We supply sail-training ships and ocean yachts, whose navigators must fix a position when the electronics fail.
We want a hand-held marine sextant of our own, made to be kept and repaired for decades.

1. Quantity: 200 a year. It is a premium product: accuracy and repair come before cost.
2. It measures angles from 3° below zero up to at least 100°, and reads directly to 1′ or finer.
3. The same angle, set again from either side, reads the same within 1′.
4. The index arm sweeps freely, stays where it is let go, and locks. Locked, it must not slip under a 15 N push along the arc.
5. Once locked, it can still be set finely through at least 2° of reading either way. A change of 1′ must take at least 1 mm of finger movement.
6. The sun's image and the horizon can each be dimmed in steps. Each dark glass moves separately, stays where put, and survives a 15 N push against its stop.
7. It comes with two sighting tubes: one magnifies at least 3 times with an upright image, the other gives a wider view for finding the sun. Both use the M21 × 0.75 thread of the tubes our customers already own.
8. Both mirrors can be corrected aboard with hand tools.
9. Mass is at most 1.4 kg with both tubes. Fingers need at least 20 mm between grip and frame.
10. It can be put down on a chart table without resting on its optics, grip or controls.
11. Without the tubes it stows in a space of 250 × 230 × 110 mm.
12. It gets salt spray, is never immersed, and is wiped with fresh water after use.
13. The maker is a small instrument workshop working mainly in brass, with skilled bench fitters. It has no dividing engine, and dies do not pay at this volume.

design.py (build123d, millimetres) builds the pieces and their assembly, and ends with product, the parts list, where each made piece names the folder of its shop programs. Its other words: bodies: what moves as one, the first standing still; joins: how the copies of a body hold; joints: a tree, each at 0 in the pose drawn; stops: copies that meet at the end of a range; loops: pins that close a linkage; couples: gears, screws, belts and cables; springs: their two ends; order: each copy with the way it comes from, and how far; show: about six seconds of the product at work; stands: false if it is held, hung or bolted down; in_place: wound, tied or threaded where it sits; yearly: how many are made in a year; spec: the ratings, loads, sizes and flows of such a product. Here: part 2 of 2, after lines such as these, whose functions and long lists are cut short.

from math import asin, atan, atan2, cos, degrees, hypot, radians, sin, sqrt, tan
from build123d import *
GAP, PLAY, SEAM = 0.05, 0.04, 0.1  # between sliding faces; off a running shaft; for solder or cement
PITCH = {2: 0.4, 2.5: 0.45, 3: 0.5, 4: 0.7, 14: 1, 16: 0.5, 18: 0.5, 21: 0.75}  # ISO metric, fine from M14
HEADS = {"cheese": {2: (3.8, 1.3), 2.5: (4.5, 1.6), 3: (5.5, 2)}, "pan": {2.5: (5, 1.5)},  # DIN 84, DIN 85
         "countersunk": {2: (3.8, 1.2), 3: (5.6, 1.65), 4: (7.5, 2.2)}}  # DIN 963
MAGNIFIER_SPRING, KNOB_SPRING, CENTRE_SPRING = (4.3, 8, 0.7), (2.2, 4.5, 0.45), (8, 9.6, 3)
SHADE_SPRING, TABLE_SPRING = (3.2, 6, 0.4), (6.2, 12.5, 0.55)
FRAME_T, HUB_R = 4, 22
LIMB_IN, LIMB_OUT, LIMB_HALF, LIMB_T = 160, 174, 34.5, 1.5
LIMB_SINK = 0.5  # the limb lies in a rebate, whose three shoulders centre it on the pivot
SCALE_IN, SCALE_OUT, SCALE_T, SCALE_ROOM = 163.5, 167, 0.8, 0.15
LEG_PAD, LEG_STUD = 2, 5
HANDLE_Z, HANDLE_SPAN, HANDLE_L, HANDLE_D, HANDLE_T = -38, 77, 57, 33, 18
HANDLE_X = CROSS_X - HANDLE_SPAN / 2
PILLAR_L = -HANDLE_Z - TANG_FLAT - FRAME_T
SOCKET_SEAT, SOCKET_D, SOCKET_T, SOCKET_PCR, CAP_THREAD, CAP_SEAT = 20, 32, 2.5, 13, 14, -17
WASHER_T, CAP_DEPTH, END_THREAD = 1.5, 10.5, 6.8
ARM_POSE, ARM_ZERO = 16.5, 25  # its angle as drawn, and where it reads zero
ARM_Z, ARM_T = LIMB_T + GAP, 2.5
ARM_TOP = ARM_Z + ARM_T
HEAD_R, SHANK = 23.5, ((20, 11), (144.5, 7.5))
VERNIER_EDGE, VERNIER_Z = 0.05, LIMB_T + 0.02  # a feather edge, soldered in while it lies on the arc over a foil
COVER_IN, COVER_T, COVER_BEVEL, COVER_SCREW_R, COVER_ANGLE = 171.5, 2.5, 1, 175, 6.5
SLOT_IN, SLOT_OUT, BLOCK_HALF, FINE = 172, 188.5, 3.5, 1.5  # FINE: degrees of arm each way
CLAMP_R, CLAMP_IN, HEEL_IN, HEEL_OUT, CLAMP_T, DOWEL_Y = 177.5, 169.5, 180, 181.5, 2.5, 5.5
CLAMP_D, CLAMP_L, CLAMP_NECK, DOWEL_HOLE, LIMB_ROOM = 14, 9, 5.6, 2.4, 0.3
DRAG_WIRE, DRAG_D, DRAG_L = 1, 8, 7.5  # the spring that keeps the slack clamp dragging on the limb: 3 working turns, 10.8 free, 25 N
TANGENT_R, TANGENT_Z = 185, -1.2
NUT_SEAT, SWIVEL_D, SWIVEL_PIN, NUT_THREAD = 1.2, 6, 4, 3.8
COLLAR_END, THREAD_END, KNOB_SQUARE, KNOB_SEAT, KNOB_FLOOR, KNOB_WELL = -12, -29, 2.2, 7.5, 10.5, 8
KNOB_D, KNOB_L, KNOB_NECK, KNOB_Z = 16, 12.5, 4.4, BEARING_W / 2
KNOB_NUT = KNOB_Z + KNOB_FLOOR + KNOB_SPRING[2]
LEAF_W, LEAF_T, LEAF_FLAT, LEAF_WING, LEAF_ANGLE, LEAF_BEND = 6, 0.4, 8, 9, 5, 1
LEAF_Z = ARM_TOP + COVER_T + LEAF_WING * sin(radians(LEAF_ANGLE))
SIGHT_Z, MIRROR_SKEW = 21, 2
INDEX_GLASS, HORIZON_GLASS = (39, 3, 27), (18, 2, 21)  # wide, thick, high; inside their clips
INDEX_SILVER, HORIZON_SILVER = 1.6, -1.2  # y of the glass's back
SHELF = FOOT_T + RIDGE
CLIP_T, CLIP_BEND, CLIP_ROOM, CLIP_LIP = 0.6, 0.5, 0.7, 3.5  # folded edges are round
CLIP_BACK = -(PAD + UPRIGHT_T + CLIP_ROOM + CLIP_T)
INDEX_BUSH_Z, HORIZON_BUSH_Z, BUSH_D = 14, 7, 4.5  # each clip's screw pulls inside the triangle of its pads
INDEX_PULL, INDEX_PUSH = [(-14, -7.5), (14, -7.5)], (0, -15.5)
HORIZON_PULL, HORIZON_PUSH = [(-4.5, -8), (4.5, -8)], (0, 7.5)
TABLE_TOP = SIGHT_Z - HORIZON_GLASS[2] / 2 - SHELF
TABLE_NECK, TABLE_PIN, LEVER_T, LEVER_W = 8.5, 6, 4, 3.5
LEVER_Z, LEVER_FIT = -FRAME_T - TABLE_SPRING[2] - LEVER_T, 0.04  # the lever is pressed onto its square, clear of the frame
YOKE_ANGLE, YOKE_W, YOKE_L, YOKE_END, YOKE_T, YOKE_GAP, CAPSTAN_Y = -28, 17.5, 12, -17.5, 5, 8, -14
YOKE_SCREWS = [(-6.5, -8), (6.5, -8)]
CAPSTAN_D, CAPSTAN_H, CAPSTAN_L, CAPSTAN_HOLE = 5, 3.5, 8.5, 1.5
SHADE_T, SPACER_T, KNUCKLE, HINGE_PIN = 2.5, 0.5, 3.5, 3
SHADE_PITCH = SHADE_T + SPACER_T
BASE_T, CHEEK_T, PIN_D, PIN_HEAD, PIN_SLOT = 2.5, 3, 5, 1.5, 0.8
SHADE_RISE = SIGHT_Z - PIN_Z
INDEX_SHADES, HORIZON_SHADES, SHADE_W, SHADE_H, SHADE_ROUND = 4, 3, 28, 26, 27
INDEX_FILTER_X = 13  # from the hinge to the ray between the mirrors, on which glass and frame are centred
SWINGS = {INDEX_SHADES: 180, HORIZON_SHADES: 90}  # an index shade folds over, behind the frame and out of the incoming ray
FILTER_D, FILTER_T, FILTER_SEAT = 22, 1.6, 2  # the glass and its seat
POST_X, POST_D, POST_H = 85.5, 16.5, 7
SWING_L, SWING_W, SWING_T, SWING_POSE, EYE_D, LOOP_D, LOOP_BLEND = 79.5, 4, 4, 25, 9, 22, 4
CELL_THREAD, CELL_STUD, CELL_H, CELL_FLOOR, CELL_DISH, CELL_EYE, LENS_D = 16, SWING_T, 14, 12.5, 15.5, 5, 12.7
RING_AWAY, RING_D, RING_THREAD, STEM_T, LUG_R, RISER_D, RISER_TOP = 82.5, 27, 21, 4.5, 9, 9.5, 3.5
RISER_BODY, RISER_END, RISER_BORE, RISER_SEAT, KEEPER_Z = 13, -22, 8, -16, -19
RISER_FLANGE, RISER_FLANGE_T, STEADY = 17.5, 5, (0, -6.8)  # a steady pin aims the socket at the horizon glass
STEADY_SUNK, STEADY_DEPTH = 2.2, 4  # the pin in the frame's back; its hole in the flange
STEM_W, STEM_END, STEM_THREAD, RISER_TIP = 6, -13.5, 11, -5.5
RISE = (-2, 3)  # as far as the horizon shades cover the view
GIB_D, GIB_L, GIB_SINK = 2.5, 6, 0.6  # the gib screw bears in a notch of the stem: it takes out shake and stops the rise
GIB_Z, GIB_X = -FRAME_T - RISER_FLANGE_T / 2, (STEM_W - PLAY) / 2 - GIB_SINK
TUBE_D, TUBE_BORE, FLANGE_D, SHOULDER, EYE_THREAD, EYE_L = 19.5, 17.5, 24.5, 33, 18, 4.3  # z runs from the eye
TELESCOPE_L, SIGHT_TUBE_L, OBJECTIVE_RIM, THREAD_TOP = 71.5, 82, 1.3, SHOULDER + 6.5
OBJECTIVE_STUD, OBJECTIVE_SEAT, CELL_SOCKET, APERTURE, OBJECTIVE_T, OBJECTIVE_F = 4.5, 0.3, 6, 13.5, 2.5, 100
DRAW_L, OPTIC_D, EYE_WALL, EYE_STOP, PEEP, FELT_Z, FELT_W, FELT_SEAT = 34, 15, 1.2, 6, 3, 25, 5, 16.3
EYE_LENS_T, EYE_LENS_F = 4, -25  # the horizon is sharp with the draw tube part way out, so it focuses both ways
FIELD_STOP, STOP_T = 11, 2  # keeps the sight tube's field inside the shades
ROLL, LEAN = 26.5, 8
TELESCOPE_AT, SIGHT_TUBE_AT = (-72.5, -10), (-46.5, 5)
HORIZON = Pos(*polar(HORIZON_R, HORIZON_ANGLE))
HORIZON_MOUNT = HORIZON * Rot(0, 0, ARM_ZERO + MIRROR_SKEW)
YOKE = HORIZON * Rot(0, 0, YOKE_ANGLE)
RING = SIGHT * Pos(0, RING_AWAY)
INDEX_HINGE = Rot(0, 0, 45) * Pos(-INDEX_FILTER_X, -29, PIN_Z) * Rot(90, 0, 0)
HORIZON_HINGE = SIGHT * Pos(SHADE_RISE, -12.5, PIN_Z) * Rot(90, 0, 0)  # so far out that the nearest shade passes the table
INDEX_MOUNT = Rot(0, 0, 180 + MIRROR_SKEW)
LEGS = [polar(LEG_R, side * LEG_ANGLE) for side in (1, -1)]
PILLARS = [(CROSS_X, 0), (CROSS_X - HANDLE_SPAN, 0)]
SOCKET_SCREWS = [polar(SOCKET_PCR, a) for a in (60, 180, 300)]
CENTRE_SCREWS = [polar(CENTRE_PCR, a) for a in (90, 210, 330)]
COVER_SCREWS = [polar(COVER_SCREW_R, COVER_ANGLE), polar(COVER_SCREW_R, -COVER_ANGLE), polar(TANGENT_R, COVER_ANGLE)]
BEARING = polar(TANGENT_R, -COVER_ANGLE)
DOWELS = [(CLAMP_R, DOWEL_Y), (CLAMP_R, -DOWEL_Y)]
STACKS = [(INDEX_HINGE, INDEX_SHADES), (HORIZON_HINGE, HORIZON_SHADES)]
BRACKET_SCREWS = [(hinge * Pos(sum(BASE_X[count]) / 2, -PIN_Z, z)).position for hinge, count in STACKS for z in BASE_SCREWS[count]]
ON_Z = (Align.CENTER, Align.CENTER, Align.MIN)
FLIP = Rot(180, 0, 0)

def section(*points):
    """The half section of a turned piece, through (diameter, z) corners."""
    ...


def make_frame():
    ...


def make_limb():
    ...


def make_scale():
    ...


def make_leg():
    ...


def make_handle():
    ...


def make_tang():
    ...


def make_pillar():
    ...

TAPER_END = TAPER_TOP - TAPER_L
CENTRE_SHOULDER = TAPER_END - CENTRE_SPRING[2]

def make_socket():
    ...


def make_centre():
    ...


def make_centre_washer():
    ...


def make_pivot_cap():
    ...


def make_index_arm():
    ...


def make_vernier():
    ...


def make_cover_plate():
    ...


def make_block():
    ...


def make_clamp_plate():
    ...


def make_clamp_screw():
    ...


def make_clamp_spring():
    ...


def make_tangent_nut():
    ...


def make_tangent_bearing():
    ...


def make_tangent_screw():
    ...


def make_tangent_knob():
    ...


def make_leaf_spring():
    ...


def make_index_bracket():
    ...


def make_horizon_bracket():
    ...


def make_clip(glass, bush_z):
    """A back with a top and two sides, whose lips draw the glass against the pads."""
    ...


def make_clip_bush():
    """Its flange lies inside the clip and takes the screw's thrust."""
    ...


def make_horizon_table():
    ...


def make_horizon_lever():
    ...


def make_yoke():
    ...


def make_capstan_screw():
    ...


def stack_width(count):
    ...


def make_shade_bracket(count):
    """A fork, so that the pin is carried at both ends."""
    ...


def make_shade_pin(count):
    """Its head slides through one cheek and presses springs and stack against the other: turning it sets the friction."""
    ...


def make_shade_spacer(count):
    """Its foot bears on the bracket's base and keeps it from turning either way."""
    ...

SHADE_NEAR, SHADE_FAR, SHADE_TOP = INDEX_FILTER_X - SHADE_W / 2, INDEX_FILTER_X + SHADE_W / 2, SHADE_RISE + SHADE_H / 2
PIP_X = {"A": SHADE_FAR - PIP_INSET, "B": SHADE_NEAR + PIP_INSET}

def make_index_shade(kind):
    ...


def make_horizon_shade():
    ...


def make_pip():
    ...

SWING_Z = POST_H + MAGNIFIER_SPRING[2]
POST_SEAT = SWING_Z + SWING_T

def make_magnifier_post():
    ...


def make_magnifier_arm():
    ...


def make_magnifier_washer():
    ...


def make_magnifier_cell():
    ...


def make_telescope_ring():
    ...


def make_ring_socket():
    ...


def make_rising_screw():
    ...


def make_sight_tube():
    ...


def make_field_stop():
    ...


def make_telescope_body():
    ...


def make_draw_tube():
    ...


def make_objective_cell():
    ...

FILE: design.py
# Bought pieces
def make_screw(kind, d, length):
    """A slotted brass screw; z = 0 is the face of the work, and the shank points down."""
    across, high = HEADS[kind][d] if kind != "set" else (d, 0)
    head = {"cheese": [(d, 0), (across, 0), (across, high - 0.2), (across - 0.4, high)], "set": [(d, 0)],
            "pan": [(d, 0), (across, 0), (across, high - 0.5), (across - 1, high, -0.5)],
            "countersunk": [(d, -high - GAP), (across, (across - d) / 2 - high - GAP), (across, -GAP)]}[kind]
    top = head[-1][1]
    tip = min(top, 0) - length
    with BuildPart() as screw:
        revolve(section((0, tip), (d - 0.5, tip), (d, tip + 0.25), *head, (0, top)), Axis.Z)
        with Locations((0, 0, top)):
            Box(across, d / 5, d / 2, mode=Mode.SUBTRACT)
    return screw.part


def make_ring(bore, d, high):
    with BuildPart() as ring:
        Cylinder(d / 2, high, align=ON_Z)
        if bore:
            Hole(bore / 2)
    return ring.part


def make_nut():
    with BuildPart() as nut:
        with BuildSketch():
            RegularPolygon(2, 6, major_radius=False)
            Circle(1, mode=Mode.SUBTRACT)
        extrude(amount=1.6)
    return nut.part


def make_glass(size):
    with BuildPart() as glass:
        Box(*size, align=(Align.CENTER, Align.MIN, Align.MIN))
    return glass.part


def crown(d, focal):
    """The radius of a lens's face, and its rise over a diameter."""
    r = 0.517 * focal
    return r, r * (1 - sqrt(1 - (d / 2 / r) ** 2))


def make_lens(d, edge, focal):
    """Flat on z = 0; the other face is curved for the focal length."""
    r, rise = crown(d, focal)
    with BuildPart() as lens:
        revolve(section((0, 0), (d, 0), (d, edge), (0, edge + rise, -r)), Axis.Z)
    return lens.part


# Places in the product
UPRIGHT = Rot(90 + LEAN, 0, 0) * Rot(0, 0, ROLL)
POSE = Pos(0, 0, -min((UPRIGHT * YOKE * Pos(x, YOKE_END, -FRAME_T)).position.Z for x in (-YOKE_W / 2, YOKE_W / 2))) * UPRIGHT
BACK = POSE * Pos(0, 0, -FRAME_T)
ARM = POSE * Rot(0, 0, ARM_POSE)
ARM_FACE = ARM * Pos(0, 0, ARM_TOP)
NUT = ARM * Pos(TANGENT_R, 0, TANGENT_Z) * Rot(0, 0, -COVER_ANGLE / 2)
THRUST = ARM * Pos(*BEARING, TANGENT_Z) * Rot(0, 0, -COVER_ANGLE / 2)
TANGENT = THRUST * Rot(90, 0, 0)
LEAF = ARM * Pos(TANGENT_R, 0, LEAF_Z)
CLAMP = ARM * Pos(CLAMP_R, 0, -FRAME_T - CLAMP_T)
POST = ARM_FACE * Pos(POST_X, 0)
SWING = POST * Pos(0, 0, SWING_Z) * Rot(0, 0, SWING_POSE)
CELL = SWING * Pos(SWING_L, 0, SWING_T)
INDEX_FOOT = ARM_FACE * INDEX_MOUNT
HORIZON_FOOT = POSE * HORIZON_MOUNT * Pos(0, 0, TABLE_TOP)
INDEX_SHELF, HORIZON_SHELF = INDEX_FOOT * Pos(0, INDEX_SILVER, SHELF), HORIZON_FOOT * Pos(0, HORIZON_SILVER, SHELF)
BUSHES = [shelf * Pos(0, CLIP_BACK, z) * Rot(90, 0, 0) for shelf, z in ((INDEX_SHELF, INDEX_BUSH_Z), (HORIZON_SHELF, HORIZON_BUSH_Z))]
CAPSTANS = [BACK * YOKE * Pos(0, CAPSTAN_Y, -YOKE_T / 2) * Rot(0, side * 90, 0) * Pos(0, 0, LEVER_W / 2 + CAPSTAN_L) for side in (1, -1)]
HINGES = [(POSE * hinge, count) for hinge, count in STACKS]
SHADES = [hinge * Pos(0, 0, SPACER_T + n * SHADE_PITCH) for hinge, count in HINGES for n in range(count)]
FILTERS = [shade * Pos(INDEX_FILTER_X if n < INDEX_SHADES else SHADE_RISE, SHADE_RISE, FILTER_SEAT - FILTER_T) for n, shade in enumerate(SHADES)]
PIPS = [shade * Pos(PIP_X[kind], SHADE_TOP, SHADE_T / 2) * Rot(-90, 0, 0) for shade, kind in zip(SHADES, "ABAB")]
HANDLE = POSE * Pos(HANDLE_X, 0, HANDLE_Z) * Rot(0, -90, 0)
GIB = POSE * RING * Pos(-GIB_X - GIB_L, 0, GIB_Z) * Rot(0, -90, 0)
TELESCOPE = Pos(*TELESCOPE_AT, TELESCOPE_L + OBJECTIVE_RIM) * FLIP
OBJECTIVE_Z = TELESCOPE_L + OBJECTIVE_SEAT - OBJECTIVE_T - crown(OPTIC_D, OBJECTIVE_F)[1] + crown(APERTURE, OBJECTIVE_F)[1]  # convex face outward

if __name__ == "__main__":
    leg, tang, pillar, bush, capstan, pip = make_leg(), make_tang(), make_pillar(), make_clip_bush(), make_capstan_screw(), make_pip()
    index_spacer, horizon_spacer = make_shade_spacer(INDEX_SHADES), make_shade_spacer(HORIZON_SHADES)
    shade_a, shade_b, round_shade = make_index_shade("A"), make_index_shade("B"), make_horizon_shade()
    shade_glass, dowel, disc_spring = make_ring(0, FILTER_D, FILTER_T), make_ring(0, 2, 6), make_ring(*SHADE_SPRING)
    m2x4, m2x6, m2x8, m3x6 = (make_screw("cheese", *size) for size in ((2, 4), (2, 6), (2, 8), (3, 6)))
    sunk2x5, sunk3x6, sunk4x40 = (make_screw("countersunk", *size) for size in ((2, 5), (3, 6), (4, 40)))
    assembly = Compound(children=[
        POSE * make_frame(),  # Frame-1
        POSE * make_limb(),  # Limb-1
        POSE * Pos(0, 0, LIMB_T - SCALE_T) * make_scale(),  # Scale-1
        *[BACK * Pos(*p, -LEG_PAD) * leg for p in LEGS],  # Leg
        HANDLE * make_handle(),  # Handle-1
        *[HANDLE * Rot(a, 0, 0) * Pos(0, 0, HANDLE_L / 2) * tang for a in (180, 0)],  # Tang
        *[BACK * Pos(*p, -PILLAR_L) * pillar for p in PILLARS],  # Pillar
        *[POSE * Pos(p) * sunk4x40 for p in PILLARS],  # Handle screw
        POSE * make_socket(),  # Socket-1
        *[BACK * Pos(*p, -SOCKET_T) * FLIP * m3x6 for p in SOCKET_SCREWS],  # Screw M3x6
        POSE * Pos(0, 0, CAP_SEAT) * make_pivot_cap(),  # Pivot cap-1
        ARM * Pos(0, 0, ARM_Z) * make_index_arm(),  # Index arm-1
        ARM * Pos(0, 0, VERNIER_Z) * make_vernier(),  # Vernier-1
        ARM * make_centre(),  # Centre-1
        *[ARM_FACE * Pos(p) * sunk2x5 for p in CENTRE_SCREWS],  # Centre screw
        ARM * Pos(0, 0, CENTRE_SHOULDER) * make_ring(*CENTRE_SPRING),  # Centre spring-1

        ARM * Pos(0, 0, CENTRE_SHOULDER - WASHER_T) * make_centre_washer(),  # Centre washer-1
        ARM * Pos(0, 0, CENTRE_SHOULDER - WASHER_T) * FLIP * m3x6,  # Screw M3x6-4
        ARM_FACE * make_cover_plate(),  # Cover plate-1

        *[ARM * Pos(*p, ARM_Z) * FLIP * sunk2x5 for p in COVER_SCREWS],  # Cover screw
        ARM * make_block(),  # Block-1
        *[ARM * Pos(*p, -FRAME_T - CLAMP_T) * dowel for p in DOWELS],  # Dowel
        ARM * Pos(0, 0, -FRAME_T - CLAMP_T) * make_clamp_plate(),  # Clamp plate-1
        CLAMP * make_clamp_screw(),  # Clamp screw-1
        CLAMP * Pos(0, 0, -DRAG_L) * make_clamp_spring(),  # Clamp spring-1
        NUT * make_tangent_nut(),  # Tangent nut-1
        LEAF * make_leaf_spring(),  # Leaf spring-1
        LEAF * Pos(0, 0, LEAF_T) * Rot(0, 0, -20) * make_screw("cheese", 2, 3),  # Leaf screw-1
        THRUST * make_tangent_bearing(),  # Tangent bearing-1
        ARM_FACE * Pos(*BEARING, COVER_T) * Rot(0, 0, 10) * make_screw("countersunk", 2, 4),  # Bearing screw-1
        TANGENT * make_tangent_screw(),  # Tangent screw-1
        TANGENT * Pos(0, 0, KNOB_Z) * make_tangent_knob(),  # Tangent knob-1
        TANGENT * Pos(0, 0, KNOB_Z + KNOB_FLOOR) * make_ring(*KNOB_SPRING),  # Knob spring-1
        TANGENT * Pos(0, 0, KNOB_NUT) * make_nut(),  # Knob nut-1
        POST * make_magnifier_post(),  # Magnifier post-1
        POST * Pos(0, 0, -ARM_T) * FLIP * sunk3x6,  # Post screw-1
        POST * Pos(0, 0, POST_H) * make_ring(*MAGNIFIER_SPRING),  # Magnifier spring-1
        SWING * make_magnifier_arm(),  # Magnifier arm-1
        POST * Pos(0, 0, POST_SEAT) * make_magnifier_washer(),  # Magnifier washer-1
        POST * Pos(0, 0, POST_SEAT + WASHER_T) * Rot(0, 0, 30) * m2x4,  # Screw M2x4-1
        CELL * make_magnifier_cell(),  # Magnifier cell-1
        CELL * Pos(0, 0, CELL_FLOOR) * FLIP * make_lens(LENS_D, 1.5, 25),  # Magnifier lens-1
        INDEX_FOOT * make_index_bracket(),  # Index bracket-1
        *[INDEX_FOOT * Pos(*p, SHELF) * Rot(0, 0, -45) * make_screw("pan", 2.5, 6) for p in INDEX_PULL],  # Index bracket screw
        INDEX_FOOT * Pos(*INDEX_PUSH, 4) * Rot(0, 0, 80) * make_screw("pan", 2.5, 4),  # Index tilt screw-1
        INDEX_SHELF * make_glass(INDEX_GLASS),  # Index mirror-1
        INDEX_SHELF * make_clip(INDEX_GLASS, INDEX_BUSH_Z),  # Index clip-1
        POSE * HORIZON_MOUNT * make_horizon_table(),  # Horizon table-1
        HORIZON_FOOT * make_horizon_bracket(),  # Horizon bracket-1
        *[HORIZON_FOOT * Pos(*p, SHELF) * m2x6 for p in HORIZON_PULL],  # Screw M2x6
        HORIZON_FOOT * Pos(*HORIZON_PUSH, 3) * make_screw("set", 2.5, 3),  # Horizon tilt screw-1
        HORIZON_SHELF * make_glass(HORIZON_GLASS),  # Horizon glass-1
        HORIZON_SHELF * make_clip(HORIZON_GLASS, HORIZON_BUSH_Z),  # Horizon clip-1
        *[place * bush for place in BUSHES],  # Clip bush
        BUSHES[0] * Pos(0, 0, 6 - CLIP_T - CLIP_ROOM) * m2x6,  # Screw M2x6-3
        BUSHES[1] * Pos(0, 0, 4 - CLIP_T - CLIP_ROOM) * m2x4,  # Screw M2x4-2
        BACK * YOKE * FLIP * make_ring(*TABLE_SPRING),  # Table spring-1
        POSE * YOKE * Pos(0, 0, LEVER_Z) * make_horizon_lever(),  # Horizon lever-1
        POSE * YOKE * Pos(0, 0, LEVER_Z) * FLIP * m3x6,  # Screw M3x6-5
        BACK * YOKE * Pos(0, 0, -YOKE_T) * make_yoke(),  # Yoke-1
        *[BACK * YOKE * Pos(*p, -YOKE_T) * FLIP * m2x8 for p in YOKE_SCREWS],  # Screw M2x8
        *[place * Rot(0, 0, 45) * capstan for place in CAPSTANS],  # Capstan screw
        POSE * INDEX_HINGE * make_shade_bracket(INDEX_SHADES),  # Index shade bracket-1
        POSE * HORIZON_HINGE * make_shade_bracket(HORIZON_SHADES),  # Horizon shade bracket-1
        *[BACK * Pos(p) * FLIP * m2x6 for p in BRACKET_SCREWS],  # Screw M2x6
        POSE * INDEX_HINGE * make_shade_pin(INDEX_SHADES),  # Index shade pin-1
        POSE * HORIZON_HINGE * make_shade_pin(HORIZON_SHADES),  # Horizon shade pin-1
        *[hinge * Pos(0, 0, -n * SHADE_SPRING[2]) * disc_spring for hinge, _ in HINGES for n in (1, 2)],  # Shade spring
        *[place * shade_a for place in SHADES[0:INDEX_SHADES:2]],  # Index shade A
        *[place * shade_b for place in SHADES[1:INDEX_SHADES:2]],  # Index shade B
        *[place * round_shade for place in SHADES[INDEX_SHADES:]],  # Horizon shade
        *[place * Pos(0, 0, -SPACER_T) * index_spacer for place in SHADES[:INDEX_SHADES]],  # Index spacer
        *[place * Pos(0, 0, -SPACER_T) * horizon_spacer for place in SHADES[INDEX_SHADES:]],  # Horizon spacer
        *[FILTERS[n] * shade_glass for n in (0, 6)],  # Dark glass
        *[FILTERS[n] * shade_glass for n in (1, 2, 5)],  # Medium glass
        *[FILTERS[n] * shade_glass for n in (3, 4)],  # Light glass
        *[place * pip for place in PIPS],  # Pip
        POSE * RING * make_ring_socket(),  # Ring socket-1
        BACK * RING * Pos(*STEADY, STEADY_SUNK) * FLIP * dowel,  # Dowel-3
        GIB * make_screw("set", GIB_D, GIB_L),  # Gib screw-1
        POSE * RING * Pos(0, 0, SIGHT_Z) * Rot(90, 0, 0) * make_telescope_ring(),  # Telescope ring-1
        POSE * RING * make_rising_screw(),  # Rising screw-1
        POSE * RING * Pos(RISER_BODY / 2, 0, KEEPER_Z) * Rot(0, 90, 0) * m2x4,  # Screw M2x4-3
        TELESCOPE * make_telescope_body(),  # Telescope body-1
        TELESCOPE * make_draw_tube(),  # Draw tube-1
        TELESCOPE * Pos(0, 0, FELT_Z) * make_ring(FELT_SEAT, FELT_SEAT + 1.6, FELT_W),  # Felt band-1
        TELESCOPE * Pos(0, 0, EYE_WALL) * make_lens(OPTIC_D, EYE_LENS_T, EYE_LENS_F),  # Eye lens-1
        TELESCOPE * Pos(0, 0, TELESCOPE_L) * make_objective_cell(),  # Objective cell-1
        TELESCOPE * Pos(0, 0, OBJECTIVE_Z) * make_lens(OPTIC_D, OBJECTIVE_T, OBJECTIVE_F),  # Objective lens-1
        Pos(SIGHT_TUBE_AT) * make_sight_tube(),  # Sight tube-1
        Pos(*SIGHT_TUBE_AT, SIGHT_TUBE_L - STOP_T) * make_field_stop(),  # Field stop-1
    ])


def at(place):
    return list(place.position)


def way(place, x=0, y=0, z=1):
    return list((place * Pos(x, y, z)).position - place.position)


def copies(piece, *numbers):
    return [f"{piece}-{n}" for n in numbers or (1,)]


def put(names, place, sign=1, travel=30):
    """A step of assembly: the copies come in along the place's z."""
    return {"put": [names] if isinstance(names, str) else names, "from": way(place, z=sign), "travel": travel}


def group(name, *steps):
    first, *rest = steps
    return {"group": name, "steps": [{"put": [first]}, *rest]}


def thread(d, z0, z1, male=True, place=Pos()):
    return {"male": male, "d": d, "pitch": PITCH[d], "from": at(place * Pos(0, 0, z0)), "to": at(place * Pos(0, 0, z1))}


def made(material, finish, *pieces, **more):
    return {piece: {"folder": piece.lower().replace(" ", "_"), "material": material, "finish": finish, **more}
            | ({"threads": THREADS[piece]} if piece in THREADS else {}) for piece in pieces}


def screw(piece, kind, d, length):
    standard = {"cheese": "DIN 84 slotted cheese head", "pan": "DIN 85 slotted pan head",
                "countersunk": "DIN 963 slotted countersunk", "set": "DIN 551 slotted set"}[kind]
    start, tip = (-HEADS[kind][d][1] - GAP, -length - GAP) if kind == "countersunk" else (0, -length)
    return {piece: {"bought": f"{standard} screw M{d}x{length}, brass", "material": "brass", "finish": "brass", "threads": [thread(d, start, tip)]}}


def glass(piece, name, finish="clear"):
    return {piece: {"bought": name, "material": "glass", "finish": finish}}


def stainless(piece, name, material="stainless spring steel 301"):
    return {piece: {"bought": f"{name}, stainless", "material": material, "finish": "stainless steel"}}


def joint(kind, name, on, moves, place, **more):
    return {"name": name, "type": kind, "on": on, "moves": moves, "at": at(place), "axis": way(place), **more}


def arm_stop(place, radius, side):
    """The angle from the pose at which the arm's edge meets a post."""
    (x0, y0), (x1, y1) = SHANK
    slope, post = atan((y0 - y1) / (x1 - x0)), place.position
    edge = y0 * cos(slope) + x0 * sin(slope)
    return degrees(atan2(post.Y, post.X) - side * (asin((edge + radius) / post.length) - slope)) - ARM_POSE


BAR, SHEET, CAST, BLACK = "brass C360", "brass C260", "brass CC754S", "#202123 paint"
FILTER, SMOKED = "neutral sun filter glass 22 x 1.6", "#15181a plastic"
INDEX_RANGE = [arm_stop(HORIZON, TABLE_NECK / 2, -1), arm_stop(RING, (RISER_D - SEAM) / 2, 1)]
TURNS = 2 * TANGENT_R * cos(radians(COVER_ANGLE / 2)) * sin(radians(FINE / 2)) / PITCH[3]
SHADE_NAMES = ["Index shade A-1", "Index shade B-1", "Index shade A-2", "Index shade B-2", *copies("Horizon shade", 1, 2, 3)]
GLASSES = ["Dark glass-1", *copies("Medium glass", 1, 2), *copies("Light glass", 1, 2), "Medium glass-3", "Dark glass-2"]
SPACERS = [*copies("Index spacer", 1, 2, 3, 4), *copies("Horizon spacer", 1, 2, 3)]
SHADE_SWINGS = [SWINGS[count] for _, count in STACKS for _ in range(count)]
THREADS = {
    "Frame": [thread(4, -FRAME_T - LEG_PAD, -LIMB_SINK, False, Pos(p)) for p in LEGS], "Leg": [thread(4, 0, LEG_STUD)],
    "Socket": [thread(CAP_THREAD, CAP_SEAT, TAPER_END)], "Pivot cap": [thread(CAP_THREAD, 0, -CAP_DEPTH, False)],
    "Block": [thread(4, 0.5 - FRAME_T, ARM_TOP, False, Pos(CLAMP_R, 0))], "Clamp screw": [thread(4, 0, CLAMP_L)],
    "Tangent nut": [thread(3, -SWIVEL_D / 2, SWIVEL_D / 2, False, Rot(90, 0, 0))], "Tangent screw": [thread(3, COLLAR_END, THREAD_END)],
    "Yoke": [thread(2.5, YOKE_GAP / 2, YOKE_W / 2, False, Pos(0, CAPSTAN_Y, YOKE_T / 2) * Rot(0, a, 0)) for a in (90, -90)],
    "Capstan screw": [thread(2.5, 0, -CAPSTAN_L)],
    **{f"{stack} shade {piece}": [thread(HINGE_PIN, stack_width(count), stack_width(count) + CHEEK_T, piece == "pin")]
       for stack, count in (("Index", INDEX_SHADES), ("Horizon", HORIZON_SHADES)) for piece in ("pin", "bracket")},
    "Magnifier arm": [thread(CELL_THREAD, 0, SWING_T, False, Pos(SWING_L, 0))], "Magnifier cell": [thread(CELL_THREAD, 0, -CELL_STUD)],
    "Telescope ring": [thread(3, 0, STEM_THREAD, False, Pos(0, STEM_END - SIGHT_Z) * Rot(-90, 0, 0))], "Rising screw": [thread(3, RISER_SEAT, RISER_TIP)],
    "Telescope body": [thread(EYE_THREAD, TELESCOPE_L, TELESCOPE_L - CELL_SOCKET, False)], "Objective cell": [thread(EYE_THREAD, 0, -OBJECTIVE_STUD)],
}
PIP_JOINS = [[f"Pip-{n}", name, "solder"] for n, name in enumerate(SHADE_NAMES[:INDEX_SHADES], 1)]


def shade_stack(name, numbers, springs):
    place = SHADES[numbers[0] - 1]
    layers = [*(copy for n in numbers[::-1] for copy in (f"@shade {n}", SPACERS[n - 1])), *copies("Shade spring", *springs)]
    return group(f"{name} shades", f"{name} shade bracket-1", *(put(copy, POSE) for copy in layers), put(f"{name} shade pin-1", place, -1))


product = {
    "name": "Marine vernier sextant",
    "yearly": 200,
    "pieces": {
        **made(CAST, BLACK, "Frame", "Index arm"),
        **made("nickel silver", "nickel silver", "Scale", "Vernier"),
        **made("rosewood", BLACK, "Handle"),
        **made("phosphor bronze", "bronze", "Centre", "Tangent nut", "Tangent bearing"),  # they run greased, with no coat
        **made(SHEET, "brass", "Leaf spring", flexible=True),  # spring temper
        **made("stainless steel 316", "stainless steel", "Tangent screw", "Clamp spring"),
        **made(BAR, "brass", "Socket", "Block", "Clamp screw", "Capstan screw", "Magnifier washer", "Pip", "Rising screw", "Objective cell"),
        **made(BAR, "brass", "Telescope body", "Draw tube", "Sight tube", inside="matt black paint"),
        **made(BAR, BLACK, "Leg", "Tang", "Pillar", "Pivot cap", "Tangent knob", "Magnifier post", "Magnifier cell", "Index bracket", "Horizon bracket",
               "Horizon table", "Clip bush", "Yoke", "Index shade bracket", "Horizon shade bracket", "Index shade pin", "Horizon shade pin",
               "Ring socket", "Telescope ring", "Field stop"),
        **made(SHEET, "brass", "Limb", "Cover plate", "Centre washer", "Clamp plate"),
        **made(SHEET, BLACK, "Magnifier arm", "Index clip", "Horizon clip", "Horizon lever", "Index shade A", "Index shade B", "Horizon shade",
               "Index spacer", "Horizon spacer"),
        **screw("Screw M2x4", "cheese", 2, 4), **screw("Screw M2x6", "cheese", 2, 6), **screw("Screw M2x8", "cheese", 2, 8),
        **screw("Screw M3x6", "cheese", 3, 6), **screw("Leaf screw", "cheese", 2, 3), **screw("Bearing screw", "countersunk", 2, 4),
        **screw("Handle screw", "countersunk", 4, 40), **screw("Centre screw", "countersunk", 2, 5), **screw("Cover screw", "countersunk", 2, 5),
        **screw("Post screw", "countersunk", 3, 6), **screw("Index bracket screw", "pan", 2.5, 6), **screw("Index tilt screw", "pan", 2.5, 4),
        **screw("Horizon tilt screw", "set", 2.5, 3), **screw("Gib screw", "set", GIB_D, GIB_L),
        "Knob nut": {"bought": "ISO4032 M2", "material": "brass", "finish": "brass"},
        **stainless("Dowel", "ISO 8745 half-length grooved pin 2 x 6", "stainless steel 304"),
        **stainless("Shade spring", "disc spring washer 3.2 x 6 x 0.3, 0.45 free"),  # two in series, 55 N
        **stainless("Table spring", "DIN 2093 C disc spring washer 6.2 x 12.5 x 0.35, 0.8 free"),  # 125 N

        **stainless("Centre spring", "crest-to-crest wave spring washer 8 x 9.6, 4 free"),  # 9 N
        **stainless("Knob spring", "DIN 137 A wave spring washer 2.2 x 4.5 x 0.3, 0.5 free"),  # 25 N
        **stainless("Magnifier spring", "DIN 137 A wave spring washer 4.3 x 8 x 0.5, 0.8 free"),
        "Felt band": {"bought": "self-adhesive felt tape 5 x 0.8", "material": "felt", "finish": "black felt"},
        **glass("Index mirror", "back-silvered plane mirror {0} x {2} x {1}".format(*INDEX_GLASS), "chrome"),

        **glass("Horizon glass", "half-silvered horizon glass {0} x {2} x {1}".format(*HORIZON_GLASS)),
        **glass("Dark glass", f"{FILTER}, density 3", SMOKED), **glass("Medium glass", f"{FILTER}, density 1.5", SMOKED),
        **glass("Light glass", f"{FILTER}, density 0.6", SMOKED), **glass("Magnifier lens", "plano-convex lens 12.7, f 25"),
        **glass("Objective lens", "achromatic objective lens 15, f 100"), **glass("Eye lens", f"plano-concave lens 15, f {EYE_LENS_F}"),
    },
    "bodies": {
        "frame": ["Frame-1"],
        "block": ["Block-1", "Clamp plate-1", "Clamp spring-1", *copies("Dowel", 1, 2)],
        "clamp screw": ["Clamp screw-1"],
        "arm": ["Index arm-1", "Vernier-1", "Centre-1", *copies("Centre screw", 1, 2, 3), "Centre spring-1", "Centre washer-1", "Screw M3x6-4", "Cover plate-1",
                *copies("Cover screw", 1, 2, 3), "Magnifier post-1", "Post screw-1", "Magnifier spring-1", "Magnifier washer-1", "Screw M2x4-1",
                "Index bracket-1", *copies("Index bracket screw", 1, 2), "Index tilt screw-1", "Index mirror-1", "Index clip-1", "Clip bush-1", "Screw M2x6-3"],
        "nut": ["Tangent nut-1", "Leaf spring-1", "Leaf screw-1"],
        "bearing": ["Tangent bearing-1", "Bearing screw-1"],
        "tangent screw": ["Tangent screw-1", "Tangent knob-1", "Knob spring-1", "Knob nut-1"],
        "magnifier": ["Magnifier arm-1", "Magnifier cell-1", "Magnifier lens-1"],
        **{f"shade {n}": [name, GLASSES[n - 1], *copies("Pip", n)[:n <= INDEX_SHADES]] for n, name in enumerate(SHADE_NAMES, 1)},
        "ring": ["Telescope ring-1"],
        "rising screw": ["Rising screw-1"],
        "telescope": ["Telescope body-1", "Objective cell-1", "Objective lens-1"],
        "sight tube": ["Sight tube-1", "Field stop-1"],
        "draw tube": ["Draw tube-1", "Felt band-1", "Eye lens-1"],
    },
    "joins": [
        ["Limb-1", "Frame-1", "solder"], ["Scale-1", "Limb-1", "solder"], ["Vernier-1", "Index arm-1", "solder"],  # soft solder
        ["Ring socket-1", "Frame-1", "solder"], ["Clip bush-1", "Index clip-1", "solder"], ["Clip bush-2", "Horizon clip-1", "solder"], *PIP_JOINS,
        ["Tang-1", "Handle-1", "glue"], ["Tang-2", "Handle-1", "glue"], ["Felt band-1", "Draw tube-1", "glue"], ["Field stop-1", "Sight tube-1", "glue"],
        ["Magnifier lens-1", "Magnifier cell-1", "glue"], ["Eye lens-1", "Draw tube-1", "glue"], ["Objective lens-1", "Objective cell-1", "glue"],
        *[[filter_glass, name, "glue"] for filter_glass, name in zip(GLASSES, SHADE_NAMES)],
        ["Knob nut-1", "Tangent screw-1", "glue"], ["Bearing screw-1", "Tangent bearing-1", "glue"],  # thread lock
        ["Screw M2x4-1", "Magnifier post-1", "glue"],  # thread lock, which keeps the magnifier's friction as set
        ["Horizon lever-1", "Horizon table-1", "press"],
        ["Dowel-1", "Block-1", "press"], ["Dowel-2", "Block-1", "press"], ["Dowel-3", "Frame-1", "press"],  # their grooves' ridges grip; drawn plain
    ],
    "joints": [  # the mirrors' settings (table 6 degrees each way, tilts 1 degree) are locked by their screws and have no joints
        # The arm reads from -5 to 110 degrees, between the ring's socket and the horizon table; the rest of the arc serves the vernier.
        joint("hinge", "index", "frame", "block", POSE, range=INDEX_RANGE, after={"clamp": 180}, holds_by=["Clamp plate-1", "Frame-1"]),
        joint("screw", "clamp", "block", "clamp screw", CLAMP * FLIP, range=[0, 360 * (CLAMP_L - CLAMP_T) / PITCH[4]], pitch=PITCH[4], comes_out=True),
        joint("hinge", "fine", "block", "arm", POSE),
        joint("hinge", "nut swivel", "block", "nut", NUT),
        joint("hinge", "bearing swivel", "arm", "bearing", THRUST),
        joint("screw", "tangent", "nut", "tangent screw", TANGENT, range=[-360 * TURNS, 360 * TURNS], pitch=PITCH[3]),
        joint("hinge", "magnifier", "arm", "magnifier", SWING, range=[-114, 104], holds_by=["Magnifier spring-1", "Magnifier arm-1"]),
        *[joint("hinge", f"shade {n}", "frame", f"shade {n}", place, range=[0, SHADE_SWINGS[n - 1]], holds_by=[SPACERS[n - 1], name], lifted=True)
          for n, (name, place) in enumerate(zip(SHADE_NAMES, SHADES), 1)],
        joint("hinge", "rising screw", "frame", "rising screw", POSE * RING, range=[-360 * z / PITCH[3] for z in RISE[::-1]]),
        joint("slide", "rise", "frame", "ring", POSE * RING, range=list(RISE)),
        joint("slide", "take telescope", "frame", "telescope", TELESCOPE * FLIP, range=[0, 30], loose=True),
        joint("slide", "take sight tube", "frame", "sight tube", Pos(SIGHT_TUBE_AT), range=[0, 30], loose=True),
        joint("slide", "focus", "telescope", "draw tube", TELESCOPE * FLIP, range=[0, DRAW_L - EYE_L], comes_out=True, holds_by=["Felt band-1", "Telescope body-1"]),
    ],
    "loops": [{"between": ["bearing", "tangent screw"], "at": at(TANGENT), "axis": way(TANGENT)}],
    "couples": [{"follows": "rise", "drive": "rising screw", "ratio": -PITCH[3] / 360, "between": ["Telescope ring-1", "Rising screw-1"]}],
    "springs": [{"copy": "Clamp spring-1", "from": ["block", at(CLAMP)], "to": ["clamp screw", at(CLAMP * Pos(0, 0, -DRAG_L))]}],
    "stops": [
        {"joint": "index", "at": INDEX_RANGE[0], "between": ["Index arm-1", "Horizon table-1"]},
        {"joint": "index", "at": INDEX_RANGE[1], "between": ["Index arm-1", "Ring socket-1"]},
        *[{"joint": "rise", "at": z, "between": ["Telescope ring-1", "Gib screw-1"]} for z in RISE],
        *[{"joint": f"shade {n}", "at": angle, "between": [name, name.split(" shade")[0] + " shade bracket-1"]}
          for n, name in enumerate(SHADE_NAMES, 1) for angle in (0, SHADE_SWINGS[n - 1])],
    ],
    "order": [
        {"put": ["Frame-1"]}, put("Limb-1", POSE), put("Scale-1", POSE), put("Dowel-3", POSE, -1), put("Ring socket-1", POSE, -1),
        put("Socket-1", POSE, -1), put(copies("Screw M3x6", 1, 2, 3), POSE, -1),
        group("handle", "Handle-1", put("Tang-1", HANDLE, -1), put("Tang-2", HANDLE)),
        put(copies("Pillar", 1, 2), POSE, -1), put("@handle", POSE, -1), put(copies("Handle screw", 1, 2), POSE, 1, 45),
        group("tangent", "Tangent screw-1", put("Tangent nut-1", TANGENT, -1), put("Tangent bearing-1", TANGENT),
              put("Tangent knob-1", TANGENT), put("Knob spring-1", TANGENT), put("Knob nut-1", TANGENT)),
        group("block", "Block-1", put(copies("Dowel", 1, 2), POSE, -1)),
        group("index clip", "Index clip-1", put("Clip bush-1", BUSHES[0], -1)),
        group("horizon clip", "Horizon clip-1", put("Clip bush-2", BUSHES[1], -1)),
        group("magnifier", "Magnifier cell-1", put("Magnifier lens-1", POSE, -1), put("Magnifier arm-1", POSE, -1)),
        group("arm", "Index arm-1", put("Vernier-1", POSE), put("Centre-1", POSE, -1), put(copies("Centre screw", 1, 2, 3), POSE),
              put("Magnifier post-1", POSE), put("Post screw-1", POSE, -1), put("Cover plate-1", POSE), put(copies("Cover screw", 1, 2, 3), POSE, -1),
              put("@block", POSE, -1), put("@tangent", POSE, -1), put("Leaf spring-1", POSE), put(["Leaf screw-1", "Bearing screw-1"], POSE)),
        put("@arm", POSE, 1, 40), put("Centre spring-1", POSE, -1), put("Centre washer-1", POSE, -1), put("Screw M3x6-4", POSE, -1), put("Pivot cap-1", POSE, -1),
        put("Clamp plate-1", POSE, -1), put("Clamp spring-1", POSE, -1), put("Clamp screw-1", POSE, -1), put(copies("Leg", 1, 2), POSE, -1),
        put("Index bracket-1", POSE), put([*copies("Index bracket screw", 1, 2), "Index tilt screw-1"], POSE),
        put("Index mirror-1", POSE), put("@index clip", POSE, 1, 35), put("Screw M2x6-3", BUSHES[0], 1, 8),
        put("Horizon table-1", POSE), put("Table spring-1", POSE, -1), put("Horizon lever-1", POSE, -1), put("Screw M3x6-5", POSE, -1),
        put("Yoke-1", POSE, -1), put(copies("Screw M2x8", 1, 2), POSE, -1),
        put("Capstan screw-1", CAPSTANS[0], 1, 12), put("Capstan screw-2", CAPSTANS[1], 1, 12),
        put("Horizon bracket-1", POSE), put([*copies("Screw M2x6", 1, 2), "Horizon tilt screw-1"], POSE),
        put("Horizon glass-1", POSE), put("@horizon clip", POSE), put("Screw M2x4-2", BUSHES[1], 1, 6),
        *[group(f"shade {n}", name, *[put(f"Pip-{n}", place) for place in PIPS[n - 1:n]], put(GLASSES[n - 1], SHADES[n - 1], -1))
          for n, name in enumerate(SHADE_NAMES, 1)],
        shade_stack("Index", (1, 2, 3, 4), (1, 2)), shade_stack("Horizon", (5, 6, 7), (3, 4)),
        put("@Index shades", POSE), put("@Horizon shades", POSE), put(copies("Screw M2x6", 4, 5, 6, 7), POSE, -1),
        put("Rising screw-1", POSE, -1), put("Screw M2x4-3", POSE * RING * Rot(0, 90, 0), 1, 6), put("Telescope ring-1", POSE), put("Gib screw-1", GIB, 1, 8),
        put("Magnifier spring-1", POSE), put("@magnifier", POSE), put("Magnifier washer-1", POSE), put("Screw M2x4-1", POSE),
        group("objective", "Objective cell-1", put("Objective lens-1", TELESCOPE, -1)),
        group("draw tube", "Draw tube-1", put("Eye lens-1", TELESCOPE, 1, 40), {"put": ["Felt band-1"], "in_place": "wound"}),
        group("telescope", "Telescope body-1", put("@objective", TELESCOPE), put("@draw tube", TELESCOPE, -1, 35)),
        group("sight tube", "Sight tube-1", put("Field stop-1", TELESCOPE, -1)),
        put("@telescope", TELESCOPE, -1), put("@sight tube", TELESCOPE, -1),
    ],
    "show": [
        {"move": {"shade 3": 180, "shade 4": 180, "shade 5": 90, "clamp": 180}, "seconds": 1.5},
        {"move": {"index": -32}, "seconds": 1.5},
        {"move": {"clamp": 0}, "seconds": 0.5},
        {"move": {"tangent": 1440}, "seconds": 1.5},
        {"move": {"magnifier": -SWING_POSE}, "seconds": 1},
    ],
    "stands": False,  # it is held in the hand, and put down on its two legs and pivot cap
    "spec": {
        "size": [260, None, 185], "grams": 1150,
        "mates": [["Telescope ring-1", "M21x0.75"], ["Sight tube-1", "M21x0.75"], ["Telescope body-1", "M21x0.75"]],
        "work": [{"drive": "tangent", "by": "finger", "out": "fine", "travel": 2 * FINE, "newtons": 300}],
        "loads": [{"on": "Cover plate-1", "newtons": 20, "way": way(ARM, y=1, z=0), "at": at(ARM_FACE * Pos(LIMB_OUT, 0))},
                  {"on": "Magnifier cell-1", "newtons": 20, "way": way(POSE, z=-1), "at": at(CELL * Pos(0, 0, CELL_H))},
                  {"joint": "tangent", "newton_metres": 0.2}, {"joint": "shade 2", "newtons": 20}, {"joint": "shade 6", "newtons": 20}],
    },
}
